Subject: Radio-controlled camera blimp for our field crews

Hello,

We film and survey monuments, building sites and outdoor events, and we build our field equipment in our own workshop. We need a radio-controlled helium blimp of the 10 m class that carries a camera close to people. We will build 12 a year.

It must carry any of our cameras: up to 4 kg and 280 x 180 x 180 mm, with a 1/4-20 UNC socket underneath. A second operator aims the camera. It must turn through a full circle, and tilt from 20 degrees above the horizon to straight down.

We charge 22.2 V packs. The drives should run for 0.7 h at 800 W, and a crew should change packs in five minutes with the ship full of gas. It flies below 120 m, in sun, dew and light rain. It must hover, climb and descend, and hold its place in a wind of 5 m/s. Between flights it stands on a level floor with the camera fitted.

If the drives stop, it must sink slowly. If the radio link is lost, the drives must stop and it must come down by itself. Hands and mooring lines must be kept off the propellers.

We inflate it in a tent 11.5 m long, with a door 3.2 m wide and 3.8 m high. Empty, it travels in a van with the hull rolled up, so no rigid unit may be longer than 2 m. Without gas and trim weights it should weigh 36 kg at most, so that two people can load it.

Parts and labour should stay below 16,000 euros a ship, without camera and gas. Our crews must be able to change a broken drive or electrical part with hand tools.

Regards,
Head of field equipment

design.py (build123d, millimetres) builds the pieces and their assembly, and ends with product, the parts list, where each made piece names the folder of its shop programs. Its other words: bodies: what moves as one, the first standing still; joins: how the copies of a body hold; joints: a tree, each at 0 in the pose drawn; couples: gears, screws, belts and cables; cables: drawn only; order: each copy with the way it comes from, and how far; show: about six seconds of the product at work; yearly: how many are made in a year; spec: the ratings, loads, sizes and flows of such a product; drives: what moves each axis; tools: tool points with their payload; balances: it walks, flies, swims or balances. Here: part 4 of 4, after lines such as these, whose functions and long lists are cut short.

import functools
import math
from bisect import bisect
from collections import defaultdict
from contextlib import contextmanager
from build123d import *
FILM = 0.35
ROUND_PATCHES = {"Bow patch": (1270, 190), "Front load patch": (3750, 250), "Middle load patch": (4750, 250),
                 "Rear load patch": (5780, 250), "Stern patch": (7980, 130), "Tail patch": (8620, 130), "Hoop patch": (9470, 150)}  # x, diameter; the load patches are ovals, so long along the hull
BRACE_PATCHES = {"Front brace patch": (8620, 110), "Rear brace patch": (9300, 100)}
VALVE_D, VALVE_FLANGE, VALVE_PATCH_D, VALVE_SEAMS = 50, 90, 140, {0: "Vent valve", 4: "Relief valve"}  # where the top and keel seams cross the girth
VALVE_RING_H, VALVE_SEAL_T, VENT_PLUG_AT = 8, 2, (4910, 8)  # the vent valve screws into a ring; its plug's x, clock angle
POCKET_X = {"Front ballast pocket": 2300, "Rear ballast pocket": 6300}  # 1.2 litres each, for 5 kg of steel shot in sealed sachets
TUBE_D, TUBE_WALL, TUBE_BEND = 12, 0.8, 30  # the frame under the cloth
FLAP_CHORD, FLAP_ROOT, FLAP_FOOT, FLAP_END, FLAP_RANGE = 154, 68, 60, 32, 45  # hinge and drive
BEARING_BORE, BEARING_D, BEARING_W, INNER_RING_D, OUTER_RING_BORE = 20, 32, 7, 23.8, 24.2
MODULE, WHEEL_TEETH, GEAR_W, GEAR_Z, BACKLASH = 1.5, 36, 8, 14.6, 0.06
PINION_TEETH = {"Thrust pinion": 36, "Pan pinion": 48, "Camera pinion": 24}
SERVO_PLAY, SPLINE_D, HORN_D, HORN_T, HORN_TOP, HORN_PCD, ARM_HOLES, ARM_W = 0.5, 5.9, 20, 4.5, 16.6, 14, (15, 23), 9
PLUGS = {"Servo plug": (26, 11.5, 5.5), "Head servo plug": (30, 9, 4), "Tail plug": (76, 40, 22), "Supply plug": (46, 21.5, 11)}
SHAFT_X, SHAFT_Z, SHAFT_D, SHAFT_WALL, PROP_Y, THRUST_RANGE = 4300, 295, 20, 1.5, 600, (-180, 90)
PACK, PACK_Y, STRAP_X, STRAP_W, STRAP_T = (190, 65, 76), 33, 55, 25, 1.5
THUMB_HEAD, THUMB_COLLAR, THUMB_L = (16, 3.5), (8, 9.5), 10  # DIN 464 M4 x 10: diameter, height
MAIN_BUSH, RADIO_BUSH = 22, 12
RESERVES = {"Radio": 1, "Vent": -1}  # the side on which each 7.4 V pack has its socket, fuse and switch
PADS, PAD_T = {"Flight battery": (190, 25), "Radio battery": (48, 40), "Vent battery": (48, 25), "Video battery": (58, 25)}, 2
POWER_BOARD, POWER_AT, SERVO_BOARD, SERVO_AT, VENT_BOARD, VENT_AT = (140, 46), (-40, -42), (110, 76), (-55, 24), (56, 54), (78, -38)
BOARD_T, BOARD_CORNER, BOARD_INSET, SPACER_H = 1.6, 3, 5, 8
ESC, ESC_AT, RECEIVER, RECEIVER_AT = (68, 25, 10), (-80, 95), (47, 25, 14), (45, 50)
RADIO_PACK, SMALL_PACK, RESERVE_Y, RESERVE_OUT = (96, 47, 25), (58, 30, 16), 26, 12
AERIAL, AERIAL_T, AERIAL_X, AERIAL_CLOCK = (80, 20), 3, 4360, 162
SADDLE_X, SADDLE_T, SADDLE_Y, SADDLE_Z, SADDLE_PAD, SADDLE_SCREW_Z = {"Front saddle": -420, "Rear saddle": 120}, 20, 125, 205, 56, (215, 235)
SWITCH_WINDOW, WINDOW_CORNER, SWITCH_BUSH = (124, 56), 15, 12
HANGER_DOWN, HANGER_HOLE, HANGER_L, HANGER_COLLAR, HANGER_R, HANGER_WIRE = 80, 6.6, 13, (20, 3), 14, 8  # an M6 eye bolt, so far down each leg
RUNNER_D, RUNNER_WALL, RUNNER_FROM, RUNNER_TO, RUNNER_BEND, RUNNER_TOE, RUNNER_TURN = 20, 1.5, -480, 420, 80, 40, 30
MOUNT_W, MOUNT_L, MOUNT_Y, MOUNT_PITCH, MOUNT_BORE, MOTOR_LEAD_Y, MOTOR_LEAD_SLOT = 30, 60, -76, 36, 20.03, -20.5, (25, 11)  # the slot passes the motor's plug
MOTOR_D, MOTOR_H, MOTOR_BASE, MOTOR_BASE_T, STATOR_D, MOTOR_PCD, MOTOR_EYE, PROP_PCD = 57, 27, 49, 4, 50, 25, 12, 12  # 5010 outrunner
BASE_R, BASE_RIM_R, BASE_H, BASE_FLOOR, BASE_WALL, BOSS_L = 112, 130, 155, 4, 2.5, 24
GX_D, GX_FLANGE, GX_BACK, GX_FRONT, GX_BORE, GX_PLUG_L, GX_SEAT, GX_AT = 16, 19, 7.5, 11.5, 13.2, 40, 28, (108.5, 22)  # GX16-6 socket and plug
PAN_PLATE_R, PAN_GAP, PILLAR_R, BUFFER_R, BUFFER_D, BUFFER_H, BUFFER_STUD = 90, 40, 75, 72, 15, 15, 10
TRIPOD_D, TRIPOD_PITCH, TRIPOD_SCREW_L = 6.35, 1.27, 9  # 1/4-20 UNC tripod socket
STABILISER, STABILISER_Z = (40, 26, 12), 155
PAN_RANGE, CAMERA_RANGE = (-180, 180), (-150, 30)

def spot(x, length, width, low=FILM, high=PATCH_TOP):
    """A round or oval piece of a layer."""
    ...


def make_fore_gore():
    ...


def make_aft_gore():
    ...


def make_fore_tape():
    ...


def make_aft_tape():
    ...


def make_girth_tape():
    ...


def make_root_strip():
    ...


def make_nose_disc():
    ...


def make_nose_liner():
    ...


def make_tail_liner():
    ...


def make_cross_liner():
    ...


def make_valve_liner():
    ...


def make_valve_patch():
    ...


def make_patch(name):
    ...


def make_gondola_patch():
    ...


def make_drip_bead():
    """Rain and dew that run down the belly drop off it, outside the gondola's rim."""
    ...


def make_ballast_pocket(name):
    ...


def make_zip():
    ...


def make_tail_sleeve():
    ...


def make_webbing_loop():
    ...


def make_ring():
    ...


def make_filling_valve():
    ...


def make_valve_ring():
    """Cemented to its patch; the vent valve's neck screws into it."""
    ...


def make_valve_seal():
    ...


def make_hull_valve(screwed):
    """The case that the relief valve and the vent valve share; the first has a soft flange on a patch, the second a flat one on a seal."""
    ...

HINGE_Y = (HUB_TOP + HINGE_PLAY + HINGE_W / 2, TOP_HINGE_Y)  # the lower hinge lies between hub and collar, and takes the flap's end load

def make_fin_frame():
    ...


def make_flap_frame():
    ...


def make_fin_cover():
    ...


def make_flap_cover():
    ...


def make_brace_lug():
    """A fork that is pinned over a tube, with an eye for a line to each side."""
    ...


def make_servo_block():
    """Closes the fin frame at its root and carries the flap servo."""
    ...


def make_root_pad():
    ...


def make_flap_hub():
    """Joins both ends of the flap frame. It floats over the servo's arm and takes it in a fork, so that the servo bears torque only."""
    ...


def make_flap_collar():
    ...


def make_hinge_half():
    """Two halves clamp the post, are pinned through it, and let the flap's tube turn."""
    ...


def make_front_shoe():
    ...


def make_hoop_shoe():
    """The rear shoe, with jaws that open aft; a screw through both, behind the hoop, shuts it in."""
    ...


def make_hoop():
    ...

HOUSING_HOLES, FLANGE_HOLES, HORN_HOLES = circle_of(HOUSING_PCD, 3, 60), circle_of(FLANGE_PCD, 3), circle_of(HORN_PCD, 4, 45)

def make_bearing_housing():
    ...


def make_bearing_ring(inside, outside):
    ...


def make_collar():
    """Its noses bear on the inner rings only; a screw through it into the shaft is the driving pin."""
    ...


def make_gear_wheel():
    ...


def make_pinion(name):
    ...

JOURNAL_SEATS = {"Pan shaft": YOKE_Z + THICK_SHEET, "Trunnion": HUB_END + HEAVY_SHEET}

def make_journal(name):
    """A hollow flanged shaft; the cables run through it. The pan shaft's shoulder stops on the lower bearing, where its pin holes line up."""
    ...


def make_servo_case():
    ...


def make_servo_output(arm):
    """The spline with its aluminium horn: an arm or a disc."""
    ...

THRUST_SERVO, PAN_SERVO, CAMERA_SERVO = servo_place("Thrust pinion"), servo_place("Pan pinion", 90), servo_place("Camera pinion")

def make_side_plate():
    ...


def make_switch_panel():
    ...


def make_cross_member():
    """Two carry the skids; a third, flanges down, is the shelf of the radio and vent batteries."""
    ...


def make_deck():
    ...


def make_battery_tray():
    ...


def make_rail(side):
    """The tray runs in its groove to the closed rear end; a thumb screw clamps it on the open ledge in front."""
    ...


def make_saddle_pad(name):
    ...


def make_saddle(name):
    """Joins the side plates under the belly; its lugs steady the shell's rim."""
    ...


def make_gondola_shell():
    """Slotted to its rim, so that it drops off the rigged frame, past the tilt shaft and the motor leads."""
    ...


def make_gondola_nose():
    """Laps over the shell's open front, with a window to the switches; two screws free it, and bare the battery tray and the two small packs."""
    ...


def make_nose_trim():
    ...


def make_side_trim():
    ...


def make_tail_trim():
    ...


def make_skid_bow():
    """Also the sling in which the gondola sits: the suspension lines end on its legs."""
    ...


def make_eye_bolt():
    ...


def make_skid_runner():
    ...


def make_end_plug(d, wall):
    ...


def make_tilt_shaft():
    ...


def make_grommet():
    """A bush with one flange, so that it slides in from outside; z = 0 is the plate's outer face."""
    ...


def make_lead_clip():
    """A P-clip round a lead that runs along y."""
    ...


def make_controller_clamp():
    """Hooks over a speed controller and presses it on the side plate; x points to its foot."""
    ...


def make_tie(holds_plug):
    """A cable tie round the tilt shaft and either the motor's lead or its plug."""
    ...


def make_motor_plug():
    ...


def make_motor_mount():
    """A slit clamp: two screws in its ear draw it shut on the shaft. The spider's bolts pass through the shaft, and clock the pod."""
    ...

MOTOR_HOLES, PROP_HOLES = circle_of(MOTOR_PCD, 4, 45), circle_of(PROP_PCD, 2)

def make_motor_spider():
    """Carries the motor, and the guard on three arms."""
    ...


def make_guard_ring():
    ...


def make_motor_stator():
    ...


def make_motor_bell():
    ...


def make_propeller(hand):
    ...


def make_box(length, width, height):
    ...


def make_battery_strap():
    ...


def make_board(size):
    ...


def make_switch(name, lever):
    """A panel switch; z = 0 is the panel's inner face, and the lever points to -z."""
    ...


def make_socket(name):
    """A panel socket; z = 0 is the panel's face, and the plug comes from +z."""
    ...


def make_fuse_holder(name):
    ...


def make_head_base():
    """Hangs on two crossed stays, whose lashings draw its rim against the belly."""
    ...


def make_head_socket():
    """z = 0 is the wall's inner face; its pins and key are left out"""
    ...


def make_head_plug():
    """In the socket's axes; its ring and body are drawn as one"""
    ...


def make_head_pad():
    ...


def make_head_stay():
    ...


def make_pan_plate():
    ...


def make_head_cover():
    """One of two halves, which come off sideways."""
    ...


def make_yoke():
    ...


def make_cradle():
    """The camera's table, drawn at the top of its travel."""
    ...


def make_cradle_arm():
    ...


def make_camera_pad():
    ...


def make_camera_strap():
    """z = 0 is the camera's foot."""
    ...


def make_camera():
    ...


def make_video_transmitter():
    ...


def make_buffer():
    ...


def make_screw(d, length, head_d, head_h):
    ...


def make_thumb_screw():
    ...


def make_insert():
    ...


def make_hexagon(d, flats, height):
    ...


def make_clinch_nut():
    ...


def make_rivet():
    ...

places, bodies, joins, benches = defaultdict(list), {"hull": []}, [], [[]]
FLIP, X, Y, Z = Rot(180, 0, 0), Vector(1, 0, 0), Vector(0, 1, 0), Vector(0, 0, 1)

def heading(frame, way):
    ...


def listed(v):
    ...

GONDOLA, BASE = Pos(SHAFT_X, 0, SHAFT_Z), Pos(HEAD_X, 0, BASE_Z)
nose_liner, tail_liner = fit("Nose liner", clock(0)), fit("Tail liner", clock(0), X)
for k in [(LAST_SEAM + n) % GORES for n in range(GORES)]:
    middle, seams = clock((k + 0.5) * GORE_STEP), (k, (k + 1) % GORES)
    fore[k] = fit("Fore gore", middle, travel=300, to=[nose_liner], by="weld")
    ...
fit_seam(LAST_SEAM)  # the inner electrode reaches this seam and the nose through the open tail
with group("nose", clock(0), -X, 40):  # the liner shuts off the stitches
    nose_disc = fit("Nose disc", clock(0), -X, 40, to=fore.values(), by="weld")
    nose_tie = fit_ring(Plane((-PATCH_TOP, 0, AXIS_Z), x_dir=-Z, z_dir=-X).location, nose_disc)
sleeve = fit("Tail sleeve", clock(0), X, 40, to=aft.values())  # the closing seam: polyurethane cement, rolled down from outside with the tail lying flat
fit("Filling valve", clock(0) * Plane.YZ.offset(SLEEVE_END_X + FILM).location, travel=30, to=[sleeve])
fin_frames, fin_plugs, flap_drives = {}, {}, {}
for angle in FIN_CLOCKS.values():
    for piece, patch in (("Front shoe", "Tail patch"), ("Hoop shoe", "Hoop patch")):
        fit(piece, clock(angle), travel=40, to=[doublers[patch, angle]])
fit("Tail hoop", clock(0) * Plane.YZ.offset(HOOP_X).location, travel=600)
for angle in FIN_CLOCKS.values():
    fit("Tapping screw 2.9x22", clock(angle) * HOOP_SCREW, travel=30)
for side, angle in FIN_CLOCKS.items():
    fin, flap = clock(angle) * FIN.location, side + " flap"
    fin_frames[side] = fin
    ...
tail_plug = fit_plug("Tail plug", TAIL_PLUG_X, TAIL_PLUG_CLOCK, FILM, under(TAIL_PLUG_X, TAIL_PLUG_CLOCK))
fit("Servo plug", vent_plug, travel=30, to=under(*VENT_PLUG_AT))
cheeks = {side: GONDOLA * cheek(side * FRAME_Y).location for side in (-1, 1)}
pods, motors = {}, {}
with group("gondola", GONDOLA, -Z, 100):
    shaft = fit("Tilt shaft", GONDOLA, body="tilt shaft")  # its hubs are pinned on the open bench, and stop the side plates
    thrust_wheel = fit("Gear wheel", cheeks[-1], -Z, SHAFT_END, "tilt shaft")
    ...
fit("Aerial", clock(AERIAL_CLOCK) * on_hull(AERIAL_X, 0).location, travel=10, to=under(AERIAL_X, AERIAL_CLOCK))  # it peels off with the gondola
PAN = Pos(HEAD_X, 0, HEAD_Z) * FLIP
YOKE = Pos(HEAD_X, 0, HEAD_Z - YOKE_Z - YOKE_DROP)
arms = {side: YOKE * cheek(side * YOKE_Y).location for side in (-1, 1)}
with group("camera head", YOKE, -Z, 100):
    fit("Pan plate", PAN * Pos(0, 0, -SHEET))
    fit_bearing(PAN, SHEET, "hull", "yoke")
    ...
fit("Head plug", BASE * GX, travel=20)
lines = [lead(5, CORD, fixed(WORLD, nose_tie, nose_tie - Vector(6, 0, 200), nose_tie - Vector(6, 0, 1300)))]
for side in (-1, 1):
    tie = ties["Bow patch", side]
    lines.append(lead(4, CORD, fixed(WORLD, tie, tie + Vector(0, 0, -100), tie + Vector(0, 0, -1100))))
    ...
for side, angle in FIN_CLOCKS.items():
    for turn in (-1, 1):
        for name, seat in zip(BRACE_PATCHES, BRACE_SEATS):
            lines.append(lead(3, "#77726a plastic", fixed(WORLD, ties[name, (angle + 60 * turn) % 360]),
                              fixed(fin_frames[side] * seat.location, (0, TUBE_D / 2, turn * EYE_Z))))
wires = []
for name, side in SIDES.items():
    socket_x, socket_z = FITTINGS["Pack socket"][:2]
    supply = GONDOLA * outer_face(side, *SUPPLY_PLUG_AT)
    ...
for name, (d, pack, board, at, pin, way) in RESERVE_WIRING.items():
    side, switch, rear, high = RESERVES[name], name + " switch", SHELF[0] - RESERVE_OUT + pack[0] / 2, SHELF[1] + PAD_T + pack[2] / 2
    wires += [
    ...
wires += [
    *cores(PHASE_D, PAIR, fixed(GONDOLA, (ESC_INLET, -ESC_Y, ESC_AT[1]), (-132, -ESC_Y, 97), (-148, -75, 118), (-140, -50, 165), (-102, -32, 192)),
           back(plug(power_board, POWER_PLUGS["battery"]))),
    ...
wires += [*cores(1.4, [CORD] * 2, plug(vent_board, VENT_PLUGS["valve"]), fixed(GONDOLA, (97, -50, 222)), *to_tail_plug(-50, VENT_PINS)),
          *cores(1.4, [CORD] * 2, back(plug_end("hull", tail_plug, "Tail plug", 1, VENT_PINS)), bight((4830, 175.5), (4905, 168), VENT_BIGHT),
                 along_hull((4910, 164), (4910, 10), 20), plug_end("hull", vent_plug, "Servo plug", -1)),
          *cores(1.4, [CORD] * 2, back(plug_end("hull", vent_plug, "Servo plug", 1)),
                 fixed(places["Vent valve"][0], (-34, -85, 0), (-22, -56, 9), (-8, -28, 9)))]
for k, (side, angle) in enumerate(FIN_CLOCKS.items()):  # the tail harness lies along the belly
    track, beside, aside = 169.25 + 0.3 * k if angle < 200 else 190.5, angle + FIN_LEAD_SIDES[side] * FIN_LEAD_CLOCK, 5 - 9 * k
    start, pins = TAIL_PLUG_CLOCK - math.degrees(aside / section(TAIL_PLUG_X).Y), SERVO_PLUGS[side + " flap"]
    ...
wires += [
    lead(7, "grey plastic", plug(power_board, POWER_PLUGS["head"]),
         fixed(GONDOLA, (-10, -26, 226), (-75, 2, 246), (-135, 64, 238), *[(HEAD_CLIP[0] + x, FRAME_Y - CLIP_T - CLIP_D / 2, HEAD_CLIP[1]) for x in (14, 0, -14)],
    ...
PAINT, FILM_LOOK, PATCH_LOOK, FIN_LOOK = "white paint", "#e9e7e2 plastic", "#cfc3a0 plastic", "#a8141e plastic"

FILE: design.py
MADE = {  # material, finish: pieces
    ("fabric", FILM_LOOK): ["Fore gore", "Aft gore", "Cross liner", "Valve liner", "Valve patch", "Tail sleeve", "Gondola patch", "Camera patch", "Stay patch", *POCKET_X, *BRACE_PATCHES],
    ("fabric", "#dad7d0 plastic"): ["Nose liner", "Tail liner"],
    ("fabric", "white plastic"): ["Nose disc"],
    ("fabric", PATCH_LOOK): [*ROUND_PATCHES, "Webbing loop"],
    ("fabric", FIN_LOOK): ["Fin cover", "Flap cover"],
    ("aluminium 6061-T4", "#7c1018 anodised"): ["Fin frame", "Flap frame"],
    ("aluminium 6061-T4", "grey anodised"): ["Tail hoop"],
    ("aluminium 6061-T6", "grey anodised"): ["Skid runner", "Head stay"],
    ("aluminium 6061-T6", "aluminium"): ["Tilt shaft", "Bearing housing", "Motor mount", *JOURNAL_SEATS],
    ("aluminium 5052-H32", "grey anodised"): ["Side plate", "Cross member", "Deck", "Battery tray", "Switch panel", "Skid bow", "Motor spider", "Pan plate",
                                              "Yoke", "Cradle", "Cradle arm", "Controller clamp"],
    ("aluminium 5052-H32", PAINT): ["Guard ring"],
    ("acetal (POM)", "white plastic"): ["Gear wheel", "Collar", *PINION_TEETH],
    ("PA12", FIN_LOOK): ["Servo block", "Flap hub", "Flap collar", "Hinge half", "Brace lug"],
    ("PA12", "dark grey plastic"): ["Front shoe", "Hoop shoe"],
    ("PA12", "white plastic"): [*SADDLE_X, "Port rail", "Starboard rail", "Head base", "Head cover"],
    ("ABS", "white plastic"): ["Gondola shell", "Gondola nose"],
    ("rubber", "black rubber"): ["Camera pad"],
    ("FR4", "green plastic"): ["Power board", "Servo board", "Vent board"]}
SCREWS = ["M3x5", "M3x8", "M3x10", "M3x12", "M3x25", "M4x8", "M4x12", "M4x30", "M4x40"]


def unit(name, material, finish, grams, threads=()):
    return {"bought": name, "material": material, "finish": finish, "grams": grams, **({"threads": list(threads)} if threads else {})}


def thread(d, pitch, at, start, end, male=False):
    return {"male": male, "d": d, "pitch": pitch, "from": [*listed(at)[:2], start], "to": [*listed(at)[:2], end]}


def servo_unit(piece, name, grams, holes):
    return {piece + " case": unit(name, "PA6-GF30", "black plastic", grams),
            piece + " output": unit(name, "aluminium", "aluminium", 5, [thread(3, 0.5, at, HORN_TOP, HORN_TOP - HORN_T) for at in holes])}


MOTOR = "brushless outrunner motor 5010, 360 KV, 25 V 30 A, propeller seat tapped M3 x 5.5"
SERVO = "digital servo 270 deg for 6 to 8.4 V, 3.2 N m and 4 A at 7.4 V, lead with MR30 plug"
BOUGHT = {
    **servo_unit("Thrust servo", SERVO + ", with disc horn", 64, HORN_HOLES),
    **servo_unit("Head servo", "digital servo 270 deg, 2 N m and 2.6 A at 6.8 V, with disc horn", 59, HORN_HOLES),
    **servo_unit("Flap servo", SERVO + ", with arm", 64, [(-x, 0) for x in ARM_HOLES]),
    "Motor stator": unit(MOTOR, "copper on silicon steel", "black anodised", 100, [thread(3, 0.5, at, 0, MOTOR_BASE_T) for at in MOTOR_HOLES]),
    "Motor bell": unit(MOTOR, "aluminium and steel", "grey anodised", 78, [thread(3, 0.5, at, MOTOR_H, MOTOR_H - 5.5) for at in PROP_HOLES]),
    "Port propeller": unit("propeller 16 x 5.4, right hand", "carbon fibre", "black plastic", 30),
    "Starboard propeller": unit("propeller 16 x 5.4, left hand", "carbon fibre", "black plastic", 30),
    "Speed controller": unit("brushless speed controller 6S 40 A, reversible, opto-coupled", "FR4", "black plastic", 45),
    "Receiver": unit("radio receiver 2.4 GHz, 8 channels, 4.8 to 8.4 V", "ABS", "black plastic", 16),
    "Aerial": unit("dipole aerial 2.4 GHz with coaxial lead, on hook-and-loop tape", "copper on ABS", "white plastic", 4),
    "Stabiliser": unit("two-axis gyro stabiliser for servo camera mounts, 4.8 to 7.4 V", "ABS", "black plastic", 14),
    **{name: unit("polyurethane seam tape 30 mm, off the roll", "fabric", "#dad7d0 plastic", grams)
       for name, grams in (("Fore seam tape", 24), ("Aft seam tape", 22), ("Girth tape", 5))},
    "Root strip": unit("polyurethane-coated webbing 60 x 1, off the roll", "fabric", FILM_LOOK, 26),
    "Root pad": unit("self-adhesive foam tape 14 x 3, off the roll", "foam", "white plastic", 0.4),
    "Drip bead": unit("self-adhesive rubber bead 6 x 5, off the roll", "rubber EPDM", "white plastic", 80),
    "Zip": unit("closed-end coil zip, 160 opening, with locking slider", "fabric", "white plastic", 5),
    **{name: unit("self-adhesive rubber edge trim 6 x 11.5, off the roll", "rubber EPDM", "white plastic", grams)
       for name, grams in (("Nose trim", 27), ("Side trim", 17), ("Tail trim", 31))},
    "Cable grommet": {**unit("rubber bush with one flange, 16 x 12, flange 21", "rubber", "black rubber", 1.1), "flexible": True},
    "Lead clip": {**unit("nylon P-clip 8 mm, 10 wide, M4, black", "PA6", "black plastic", 0.75), "flexible": True},
    **{name: {**unit("cable tie 4.8 x 200", "PA6", "black plastic", 1.4), "flexible": True} for name in ("Lead tie", "Plug tie")},
    "Motor plug": unit("three-pole plug and socket, keyed, 60 A", "PA6", "yellow plastic", 12),
    "Supply plug": unit("two-pole plug and socket XT90, keyed, 90 A", "PA6", "yellow plastic", 20),
    "Servo plug": unit("three-pole plug and socket MR30, keyed, 15 A", "PA6", "yellow plastic", 3),
    "Head servo plug": unit("three-pole servo plug and socket, keyed, with safety clip, 3 A", "PA6", "black plastic", 2),
    "Tail plug": unit("twelve-pole plug and socket, keyed, latching and sealed, 13 A a pole", "PA6", "grey plastic", 48),
    "Head socket": unit("round panel socket 16 mm, keyed, 6 pins of 5 A, type GX16-6", "zinc", "nickel", 11.5, [thread(GX_D, 1, (0, 0), 0, GX_FRONT, True)]),
    "Head socket nut": unit("panel nut M16 x 1", "brass", "nickel", 1.4, [thread(GX_D, 1, (0, 0), 0, 2)]),
    "Head plug": unit("round cable plug with screwed ring, keyed, 6 contacts of 5 A, type GX16-6", "zinc", "nickel", 23, [thread(GX_D, 1, (0, 0), BASE_WALL + 2.2, GX_FRONT)]),
    "Eye bolt": unit("eye bolt M6, 75 kg, stainless A2", "stainless steel 304", "stainless steel", 45, [thread(6, 1, (0, 0), 0, -HANGER_L, True)]),
    "Thumb screw": unit("knurled thumb screw M4 x 10, with collar, head 16 x 9.5", "stainless steel 303", "stainless steel", 8.5, [thread(4, 0.7, (0, 0), 0, -THUMB_L, True)]),
    "End plug": unit("ribbed end plug for round tube 20 x 1.5", "HDPE", "black plastic", 1.8),
    "Stay plug": unit("ribbed end plug for round tube 12 x 0.8", "HDPE", "black plastic", 0.6),
    "Flight battery": unit("rechargeable lithium polymer battery 6S 22.2 V 16 Ah with protection board, thermistor and polarised plug", "lithium polymer", "dark blue plastic", 2000),
    "Radio battery": unit("rechargeable lithium polymer battery 2S 7.4 V 4 Ah with protection board, thermistor and polarised plug", "lithium polymer", "blue plastic", 200),
    "Vent battery": unit("rechargeable lithium polymer battery 2S 7.4 V 1 Ah with protection board, thermistor and polarised plug", "lithium polymer", "black plastic", 60),
    "Video battery": unit("rechargeable lithium polymer battery 2S 7.4 V 1 Ah with protection board, thermistor, switch and polarised plug", "lithium polymer", "black plastic", 60),
    **{name + " pad": unit(f"self-adhesive hook-and-loop tape {width} x {length}", "fabric", "black", round(length * width * 0.0007, 1))
       for name, (length, width) in {**PADS, **dict.fromkeys(SADDLE_X, (2 * SADDLE_Y + 8, SADDLE_PAD))}.items()},
    "Head base pad": unit("self-adhesive hook-and-loop tape 20 mm, off the roll", "fabric", "black", 11),
    "Pack socket": unit("panel socket XT90, keyed, 90 A", "PA6", "yellow plastic", 12),
    **{name + " socket": unit("panel socket XT60, keyed, 30 A", "PA6", "yellow plastic", 6) for name in RESERVES},
    "Pack fuse": unit("fuse holder with lid and MIDI fuse 40 A 32 V", "PA6", "black plastic", 24),
    "Radio fuse": unit("fuse holder with lid and blade fuse 20 A 32 V", "PA6", "black plastic", 18),
    "Vent fuse": unit("fuse holder with lid and blade fuse 2 A 32 V", "PA6", "black plastic", 18),
    **{name: {**unit(f"hook-and-loop cinch strap 25 x {length}", "fabric", "black", grams), "flexible": True}
       for name, length, grams in (("Battery strap", 600, 13), ("Camera strap", 1000, 21))},  # the largest camera's girth with the table is 810
    "Main switch": unit("two-pole battery isolator switch 48 V, 80 A a pole, panel mount M22", "PA6", "red plastic", 140, [thread(MAIN_BUSH, 1.5, (0, 0), 0, -SWITCH_BUSH, True)]),
    "Main switch nut": unit("panel nut M22 x 1.5", "PA6", "black plastic", 3, [thread(MAIN_BUSH, 1.5, (0, 0), 0, 5)]),
    **{name + " switch": unit("two-pole toggle switch, 15 A a pole, bush M12 x 1", "brass", "chrome", 28, [thread(RADIO_BUSH, 1, (0, 0), 0, -SWITCH_BUSH, True)])
       for name in RESERVES},
    **{name + " switch nut": unit("panel nut M12 x 1", "brass", "chrome", 1.2, [thread(RADIO_BUSH, 1, (0, 0), 0, 2.5)]) for name in RESERVES},
    "Camera": unit("HD camcorder, self-contained, with a 1/4-20 socket", "PC-ABS", "black plastic", 900, [thread(TRIPOD_D, TRIPOD_PITCH, (0, 0), 0, 8)]),
    "Camera screw": unit("camera screw 1/4-20 UNC x 9", "stainless steel 304", "stainless steel", 4, [thread(TRIPOD_D, TRIPOD_PITCH, (0, 0), 0, -TRIPOD_SCREW_L, True)]),
    "Video transmitter": unit("video transmitter 5.8 GHz, 7.4 V 0.5 A, with aerial", "aluminium", "black anodised", 35),
    "Rubber buffer": unit("vibration mount 15 x 15, two M4 studs", "zinc steel", "black rubber", 8,
                          [thread(4, 0.7, (0, 0), 0, -BUFFER_STUD, True), thread(4, 0.7, (0, 0), BUFFER_H, BUFFER_H + BUFFER_STUD, True)]),
    "Pillar": unit("aluminium spacer M4 x 40, tapped both ends", "aluminium", "aluminium", 4, [thread(4, 0.7, (0, 0), 0, 14), thread(4, 0.7, (0, 0), PAN_GAP, PAN_GAP - 14)]),
    "Board spacer": unit("brass board pillar M3 x 8, tapped through", "brass", "brass", 1.3, [thread(3, 0.5, (0, 0), 0, SPACER_H)]),
    "Ring": unit("welded ring 32 x 4", "stainless steel 316", "stainless steel", 11),
    "Filling valve": unit("two-stage inflation valve 24 mm with cap", "PVC", "#b8a070 plastic", 35),
    "Relief valve": unit("pressure relief valve 50 mm, opens at 6 mbar", "PVC", "white plastic", 60),
    "Vent valve": unit("solenoid gas vent valve 50 mm, 7.4 V 0.5 A, neck M50 x 1.5, lead with MR30 plug", "PVC", "white plastic", 110,
                       [thread(VALVE_D, 1.5, (0, 0), -VALVE_SEAL_T, -VALVE_SEAL_T - VALVE_RING_H, True)]),
    "Valve ring": unit("base ring 90 mm for cementing, tapped M50 x 1.5", "PVC", "white plastic", 50, [thread(VALVE_D, 1.5, (0, 0), 0, VALVE_RING_H)]),
    "Valve seal": unit("flat rubber seal 90 x 51 x 2", "rubber", "black rubber", 10),
    "Bearing outer ring": {"bought": "BEARING 6804"}, "Bearing inner ring": {"bought": "BEARING 6804"},
    **{"Screw " + size: {"bought": "ISO7380 " + size} for size in SCREWS},
    **{"Tapping screw " + size: {"bought": "TAPPING " + size} for size in ("2.9x13", "2.9x22", "3.5x13")},
    "Lock nut M3": {"bought": "ISO10511 M3"}, "Lock nut M4": {"bought": "ISO10511 M4"}, "Rivet": {"bought": "RIVET 4x4"},
    "Lock nut M6": {"bought": "ISO7040 M6"}, **{"Cap screw " + size: {"bought": "ISO4762 " + size} for size in ("M3x40", "M4x25")},
    "Clinch nut": {"bought": "CLINCH M4"}, "Insert": {"bought": "INSERT M4x8"}}


def hinge(name, on, moves, frame, axis, travel=None):
    return {"name": name, "type": "hinge", "on": on, "moves": moves, "at": listed(frame.position), "axis": listed(heading(frame, axis)),
            **({"range": list(travel)} if travel else {})}


def geared(joint, pinion, drive, wheel):
    return {"follows": pinion.lower(), "drive": joint, "ratio": -WHEEL_TEETH / PINION_TEETH[pinion], "between": [drive[2], wheel]}


def servo_drive(joint, pair, stall, speed, ratio=1):
    """Rated at a third of the stall torque that the servo has on its rail's voltage."""
    return {"joint": joint, "by": list(pair[:2]), "rated": round(stall * ratio / 3, 2), "peak": round(stall * ratio, 2), "speed": round(speed / ratio)}


def copies(piece, shape):
    return [where * shape for where in places[piece]]


if __name__ == "__main__":
    case, disc_horn = make_servo_case(), make_servo_output(arm=False)
    assembly = Compound(children=[
        *copies("Fore gore", make_fore_gore()),  # Fore gore
        *copies("Aft gore", make_aft_gore()),  # Aft gore
        *copies("Fore seam tape", make_fore_tape()),  # Fore seam tape
        *copies("Aft seam tape", make_aft_tape()),  # Aft seam tape
        *copies("Girth tape", make_girth_tape()),  # Girth tape
        *copies("Nose disc", make_nose_disc()),  # Nose disc
        *copies("Nose liner", make_nose_liner()),  # Nose liner
        *copies("Cross liner", make_cross_liner()),  # Cross liner
        *copies("Valve liner", make_valve_liner()),  # Valve liner
        *copies("Valve patch", make_valve_patch()),  # Valve patch
        *copies("Tail liner", make_tail_liner()),  # Tail liner
        *copies("Tail sleeve", make_tail_sleeve()),  # Tail sleeve
        *copies("Bow patch", make_patch("Bow patch")),  # Bow patch
        *copies("Front load patch", make_patch("Front load patch")),  # Front load patch
        *copies("Middle load patch", make_patch("Middle load patch")),  # Middle load patch
        *copies("Rear load patch", make_patch("Rear load patch")),  # Rear load patch
        *copies("Stern patch", make_patch("Stern patch")),  # Stern patch
        *copies("Tail patch", make_patch("Tail patch")),  # Tail patch
        *copies("Hoop patch", make_patch("Hoop patch")),  # Hoop patch
        *copies("Front brace patch", make_patch("Front brace patch")),  # Front brace patch
        *copies("Rear brace patch", make_patch("Rear brace patch")),  # Rear brace patch
        *copies("Front ballast pocket", make_ballast_pocket("Front ballast pocket")),  # Front ballast pocket
        *copies("Rear ballast pocket", make_ballast_pocket("Rear ballast pocket")),  # Rear ballast pocket
        *copies("Gondola patch", make_gondola_patch()),  # Gondola patch
        *copies("Drip bead", make_drip_bead()),  # Drip bead
        *copies("Camera patch", make_patch("Camera patch")),  # Camera patch
        *copies("Stay patch", make_patch("Stay patch")),  # Stay patch
        *copies("Root strip", make_root_strip()),  # Root strip
        *copies("Zip", make_zip()),  # Zip
        *copies("Webbing loop", make_webbing_loop()),  # Webbing loop
        *copies("Ring", make_ring()),  # Ring
        *copies("Filling valve", make_filling_valve()),  # Filling valve
        *copies("Relief valve", make_hull_valve(screwed=False)),  # Relief valve
        *copies("Vent valve", make_hull_valve(screwed=True)),  # Vent valve
        *copies("Valve ring", make_valve_ring()),  # Valve ring
        *copies("Valve seal", make_valve_seal()),  # Valve seal
        *copies("Fin frame", make_fin_frame()),  # Fin frame
        *copies("Fin cover", make_fin_cover()),  # Fin cover
        *copies("Flap frame", make_flap_frame()),  # Flap frame
        *copies("Flap cover", make_flap_cover()),  # Flap cover
        *copies("Servo block", make_servo_block()),  # Servo block
        *copies("Flap hub", make_flap_hub()),  # Flap hub
        *copies("Flap collar", make_flap_collar()),  # Flap collar
        *copies("Brace lug", make_brace_lug()),  # Brace lug
        *copies("Root pad", make_root_pad()),  # Root pad
        *copies("Hinge half", make_hinge_half()),  # Hinge half
        *copies("Front shoe", make_front_shoe()),  # Front shoe
        *copies("Hoop shoe", make_hoop_shoe()),  # Hoop shoe
        *copies("Tail hoop", make_hoop()),  # Tail hoop
        *copies("Flap servo case", case),  # Flap servo case
        *copies("Flap servo output", make_servo_output(arm=True)),  # Flap servo output
        *copies("Thrust servo case", case),  # Thrust servo case
        *copies("Thrust servo output", disc_horn),  # Thrust servo output
        *copies("Head servo case", case),  # Head servo case
        *copies("Head servo output", disc_horn),  # Head servo output
        *copies("Bearing housing", make_bearing_housing()),  # Bearing housing
        *copies("Gear wheel", make_gear_wheel()),  # Gear wheel
        *copies("Collar", make_collar()),  # Collar
        *copies("Bearing outer ring", make_bearing_ring(OUTER_RING_BORE, BEARING_D)),  # Bearing outer ring
        *copies("Bearing inner ring", make_bearing_ring(BEARING_BORE, INNER_RING_D)),  # Bearing inner ring
        *copies("Thrust pinion", make_pinion("Thrust pinion")),  # Thrust pinion
        *copies("Pan pinion", make_pinion("Pan pinion")),  # Pan pinion
        *copies("Camera pinion", make_pinion("Camera pinion")),  # Camera pinion
        *copies("Side plate", make_side_plate()),  # Side plate
        *copies("Cross member", make_cross_member()),  # Cross member
        *copies("Deck", make_deck()),  # Deck
        *copies("Battery tray", make_battery_tray()),  # Battery tray
        *copies("Port rail", make_rail(-1)),  # Port rail
        *copies("Starboard rail", make_rail(1)),  # Starboard rail
        *copies("Switch panel", make_switch_panel()),  # Switch panel
        *copies("Gondola shell", make_gondola_shell()),  # Gondola shell
        *copies("Gondola nose", make_gondola_nose()),  # Gondola nose
        *copies("Nose trim", make_nose_trim()),  # Nose trim
        *copies("Side trim", make_side_trim()),  # Side trim
        *copies("Tail trim", make_tail_trim()),  # Tail trim
        *copies("Skid bow", make_skid_bow()),  # Skid bow
        *copies("Eye bolt", make_eye_bolt()),  # Eye bolt
        *copies("Skid runner", make_skid_runner()),  # Skid runner
        *copies("End plug", make_end_plug(RUNNER_D, RUNNER_WALL)),  # End plug
        *copies("Tilt shaft", make_tilt_shaft()),  # Tilt shaft
        *copies("Cable grommet", make_grommet()),  # Cable grommet
        *copies("Lead clip", make_lead_clip()),  # Lead clip
        *copies("Lead tie", make_tie(holds_plug=False)),  # Lead tie
        *copies("Plug tie", make_tie(holds_plug=True)),  # Plug tie
        *copies("Motor plug", make_motor_plug()),  # Motor plug
        *copies("Servo plug", make_box(*PLUGS["Servo plug"])),  # Servo plug
        *copies("Head servo plug", make_box(*PLUGS["Head servo plug"])),  # Head servo plug
        *copies("Tail plug", make_box(*PLUGS["Tail plug"])),  # Tail plug
        *copies("Motor mount", make_motor_mount()),  # Motor mount
        *copies("Motor spider", make_motor_spider()),  # Motor spider
        *copies("Guard ring", make_guard_ring()),  # Guard ring
        *copies("Motor stator", make_motor_stator()),  # Motor stator
        *copies("Motor bell", make_motor_bell()),  # Motor bell
        *copies("Battery strap", make_battery_strap()),  # Battery strap
        *copies("Front saddle", make_saddle("Front saddle")),  # Front saddle
        *copies("Rear saddle", make_saddle("Rear saddle")),  # Rear saddle
        *copies("Front saddle pad", make_saddle_pad("Front saddle")),  # Front saddle pad
        *copies("Rear saddle pad", make_saddle_pad("Rear saddle")),  # Rear saddle pad
        *copies("Port propeller", make_propeller(1)),  # Port propeller
        *copies("Starboard propeller", make_propeller(-1)),  # Starboard propeller
        *copies("Flight battery", make_box(*PACK)),  # Flight battery
        *copies("Radio battery", make_box(*RADIO_PACK)),  # Radio battery
        *copies("Vent battery", make_box(*SMALL_PACK)),  # Vent battery
        *copies("Flight battery pad", make_box(*PADS["Flight battery"], PAD_T)),  # Flight battery pad
        *copies("Radio battery pad", make_box(*PADS["Radio battery"], PAD_T)),  # Radio battery pad
        *copies("Vent battery pad", make_box(*PADS["Vent battery"], PAD_T)),  # Vent battery pad
        *copies("Video battery pad", make_box(*PADS["Video battery"], PAD_T)),  # Video battery pad
        *copies("Pack socket", make_socket("Pack socket")),  # Pack socket
        *copies("Pack fuse", make_fuse_holder("Pack fuse")),  # Pack fuse
        *copies("Radio socket", make_socket("Radio socket")),  # Radio socket
        *copies("Radio fuse", make_fuse_holder("Radio fuse")),  # Radio fuse
        *copies("Vent socket", make_socket("Radio socket")),  # Vent socket
        *copies("Vent fuse", make_fuse_holder("Radio fuse")),  # Vent fuse
        *copies("Speed controller", make_box(*ESC)),  # Speed controller
        *copies("Controller clamp", make_controller_clamp()),  # Controller clamp
        *copies("Supply plug", make_box(*PLUGS["Supply plug"])),  # Supply plug
        *copies("Receiver", make_box(*RECEIVER)),  # Receiver
        *copies("Aerial", spot(AERIAL_X, *AERIAL, FILM, FILM + AERIAL_T)),  # Aerial
        *copies("Power board", make_board(POWER_BOARD)),  # Power board
        *copies("Servo board", make_board(SERVO_BOARD)),  # Servo board
        *copies("Vent board", make_board(VENT_BOARD)),  # Vent board
        *copies("Board spacer", make_hexagon(3, 5.5, SPACER_H)),  # Board spacer
        *copies("Main switch", make_switch("Main switch", (16, 6, 18))),  # Main switch
        *copies("Main switch nut", make_hexagon(MAIN_BUSH, 27, 5)),  # Main switch nut
        *copies("Radio switch", make_switch("Radio switch", (6, 6, 17.5))),  # Radio switch
        *copies("Radio switch nut", make_hexagon(RADIO_BUSH, 14, 2.5)),  # Radio switch nut
        *copies("Vent switch", make_switch("Vent switch", (6, 6, 17.5))),  # Vent switch
        *copies("Vent switch nut", make_hexagon(RADIO_BUSH, 14, 2.5)),  # Vent switch nut
        *copies("Head base", make_head_base()),  # Head base
        *copies("Head base pad", make_head_pad()),  # Head base pad
        *copies("Head socket", make_head_socket()),  # Head socket
        *copies("Head socket nut", make_hexagon(GX_D, 18, 2)),  # Head socket nut
        *copies("Head plug", make_head_plug()),  # Head plug
        *copies("Head stay", make_head_stay()),  # Head stay
        *copies("Stay plug", make_end_plug(TUBE_D, TUBE_WALL)),  # Stay plug
        *copies("Pan plate", make_pan_plate()),  # Pan plate
        *copies("Head cover", make_head_cover()),  # Head cover
        *copies("Yoke", make_yoke()),  # Yoke
        *copies("Cradle", make_cradle()),  # Cradle
        *copies("Cradle arm", make_cradle_arm()),  # Cradle arm
        *copies("Camera", make_camera()),  # Camera
        *copies("Camera pad", make_camera_pad()),  # Camera pad
        *copies("Camera strap", make_camera_strap()),  # Camera strap
        *copies("Stabiliser", make_box(*STABILISER)),  # Stabiliser
        *copies("Video transmitter", make_video_transmitter()),  # Video transmitter
        *copies("Pan shaft", make_journal("Pan shaft")),  # Pan shaft
        *copies("Trunnion", make_journal("Trunnion")),  # Trunnion
        *copies("Rubber buffer", make_buffer()),  # Rubber buffer
        *copies("Pillar", make_hexagon(4, 7, PAN_GAP)),  # Pillar
        *copies("Video battery", make_box(*SMALL_PACK)),  # Video battery
        *copies("Camera screw", make_screw(TRIPOD_D, TRIPOD_SCREW_L, 16, 4)),  # Camera screw
        *copies("Thumb screw", make_thumb_screw()),  # Thumb screw
        *copies("Screw M3x5", make_screw(3, 5, 5.7, 1.65)),  # Screw M3x5
        *copies("Screw M3x8", make_screw(3, 8, 5.7, 1.65)),  # Screw M3x8
        *copies("Screw M3x10", make_screw(3, 10, 5.7, 1.65)),  # Screw M3x10
        *copies("Screw M3x12", make_screw(3, 12, 5.7, 1.65)),  # Screw M3x12
        *copies("Screw M3x25", make_screw(3, 25, 5.7, 1.65)),  # Screw M3x25
        *copies("Cap screw M3x40", make_screw(3, 40, 5.5, 3)),  # Cap screw M3x40
        *copies("Cap screw M4x25", make_screw(4, 25, 7, 4)),  # Cap screw M4x25
        *copies("Screw M4x8", make_screw(4, 8, 7.6, 2.2)),  # Screw M4x8
        *copies("Screw M4x12", make_screw(4, 12, 7.6, 2.2)),  # Screw M4x12
        *copies("Screw M4x30", make_screw(4, 30, 7.6, 2.2)),  # Screw M4x30
        *copies("Screw M4x40", make_screw(4, 40, 7.6, 2.2)),  # Screw M4x40
        *copies("Tapping screw 2.9x13", make_screw(2.9, 13, 5.5, 2.4)),  # Tapping screw 2.9x13
        *copies("Tapping screw 2.9x22", make_screw(2.9, 22, 5.5, 2.4)),  # Tapping screw 2.9x22
        *copies("Tapping screw 3.5x13", make_screw(3.5, 13, 6.6, 2.9)),  # Tapping screw 3.5x13
        *copies("Lock nut M3", make_hexagon(3, 5.5, 4)),  # Lock nut M3
        *copies("Lock nut M4", make_hexagon(4, 7, 5)),  # Lock nut M4
        *copies("Lock nut M6", make_hexagon(6, 10, 7)),  # Lock nut M6
        *copies("Clinch nut", make_clinch_nut()),  # Clinch nut
        *copies("Insert", make_insert()),  # Insert
        *copies("Rivet", make_rivet()),  # Rivet
    ])

product = {
    "name": "Radio-controlled camera blimp, 10 m",
    "yearly": 12,
    "pieces": {**{name: {"folder": name.lower().replace(" ", "_"), "material": material, "finish": finish}
                  for (material, finish), names in MADE.items() for name in names}, **BOUGHT},
    "bodies": bodies,
    "joins": joins,

    "joints": [
        hinge("thrust tilt", "hull", "tilt shaft", GONDOLA, Y, THRUST_RANGE),
        hinge("thrust pinion", "hull", "thrust pinion", cheeks[-1] * THRUST_SERVO, Z),
        *[hinge(name + " propeller", "tilt shaft", name + " propeller", pod * Pos(0, 0, MOUNT_W), Z) for name, pod in pods.items()],
        *[hinge(side + " flap", "hull", side + " flap", fin * Pos(0, HINGE_Y[0]), Y, (-FLAP_RANGE, FLAP_RANGE)) for side, fin in fin_frames.items()],
        hinge("camera pan", "hull", "yoke", PAN, Z, PAN_RANGE),
        hinge("pan pinion", "hull", "pan pinion", PAN * PAN_SERVO, Z),
        hinge("camera tilt", "yoke", "cradle", YOKE, Y, CAMERA_RANGE),
        hinge("camera pinion", "yoke", "camera pinion", arms[-1] * CAMERA_SERVO, Z)],
    "couples": [geared("thrust tilt", "Thrust pinion", thrust_drive, thrust_wheel), geared("camera pan", "Pan pinion", pan_drive, pan_wheel),
                geared("camera tilt", "Camera pinion", camera_drive, camera_wheel)],
    "drives": [
        servo_drive("thrust tilt", thrust_drive, 2.85, 400),
        *[{"joint": name, "by": pair, "rated": 0.5, "peak": 0.79, "speed": 6 * 6100} for name, pair in motors.items()],
        *[servo_drive(name, pair, 2.85, 400) for name, pair in flap_drives.items()],
        servo_drive("camera pan", pan_drive, 1.75, 330, WHEEL_TEETH / PINION_TEETH["Pan pinion"]),
        servo_drive("camera tilt", camera_drive, 1.75, 330, WHEEL_TEETH / PINION_TEETH["Camera pinion"])],
    "tools": [{"on": "Cradle-1", "at": listed(YOKE.position), "payload_kg": 4}],
    "balances": True,  # it flies: helium carries its weight, and 4.1 kg of shot in the front pocket and 1.7 kg in the rear one trim it level and 2 kg heavy
    "cables": lines + wires,
    "order": benches[0],
    "show": [
        {"move": {"port propeller": 720, "starboard propeller": -720, "camera tilt": -40}, "seconds": 1},
        {"move": {"port propeller": 1800, "starboard propeller": -1800, "thrust tilt": -90, "camera pan": 120,
                  "port flap": 35, "starboard flap": -35}, "seconds": 1.5},
        {"move": {"port propeller": 2880, "starboard propeller": -2880, "camera pan": -90, "camera tilt": -90,
                  "port flap": -25, "starboard flap": -25, "lower flap": 40}, "seconds": 1.5},
        {"move": {"port propeller": 3600, "starboard propeller": -3600, "thrust tilt": -170, "camera tilt": -20,
                  "port flap": -35, "starboard flap": 35, "lower flap": -40}, "seconds": 1},
        {"move": {"port propeller": 4320, "starboard propeller": -4320, "thrust tilt": 0, "camera pan": 0, "camera tilt": 0,
                  "port flap": 0, "starboard flap": 0, "lower flap": 0}, "seconds": 1.5}],
    "spec": {"grams": 32000, "size": [10100, None, None], "volts": 22.2, "watts": 800, "run_hours": 0.7,
             "mates": [["Camera screw-1", "1/4-20"]],
             "loads": [*[{"on": f"Motor stator-{k}", "newtons": 32, "way": [0, 0, 1]} for k in (1, 2)],  # full thrust
                       {"on": "Cradle-1", "newtons": 40, "way": [0, 0, -1]}]},  # the rated payload
}
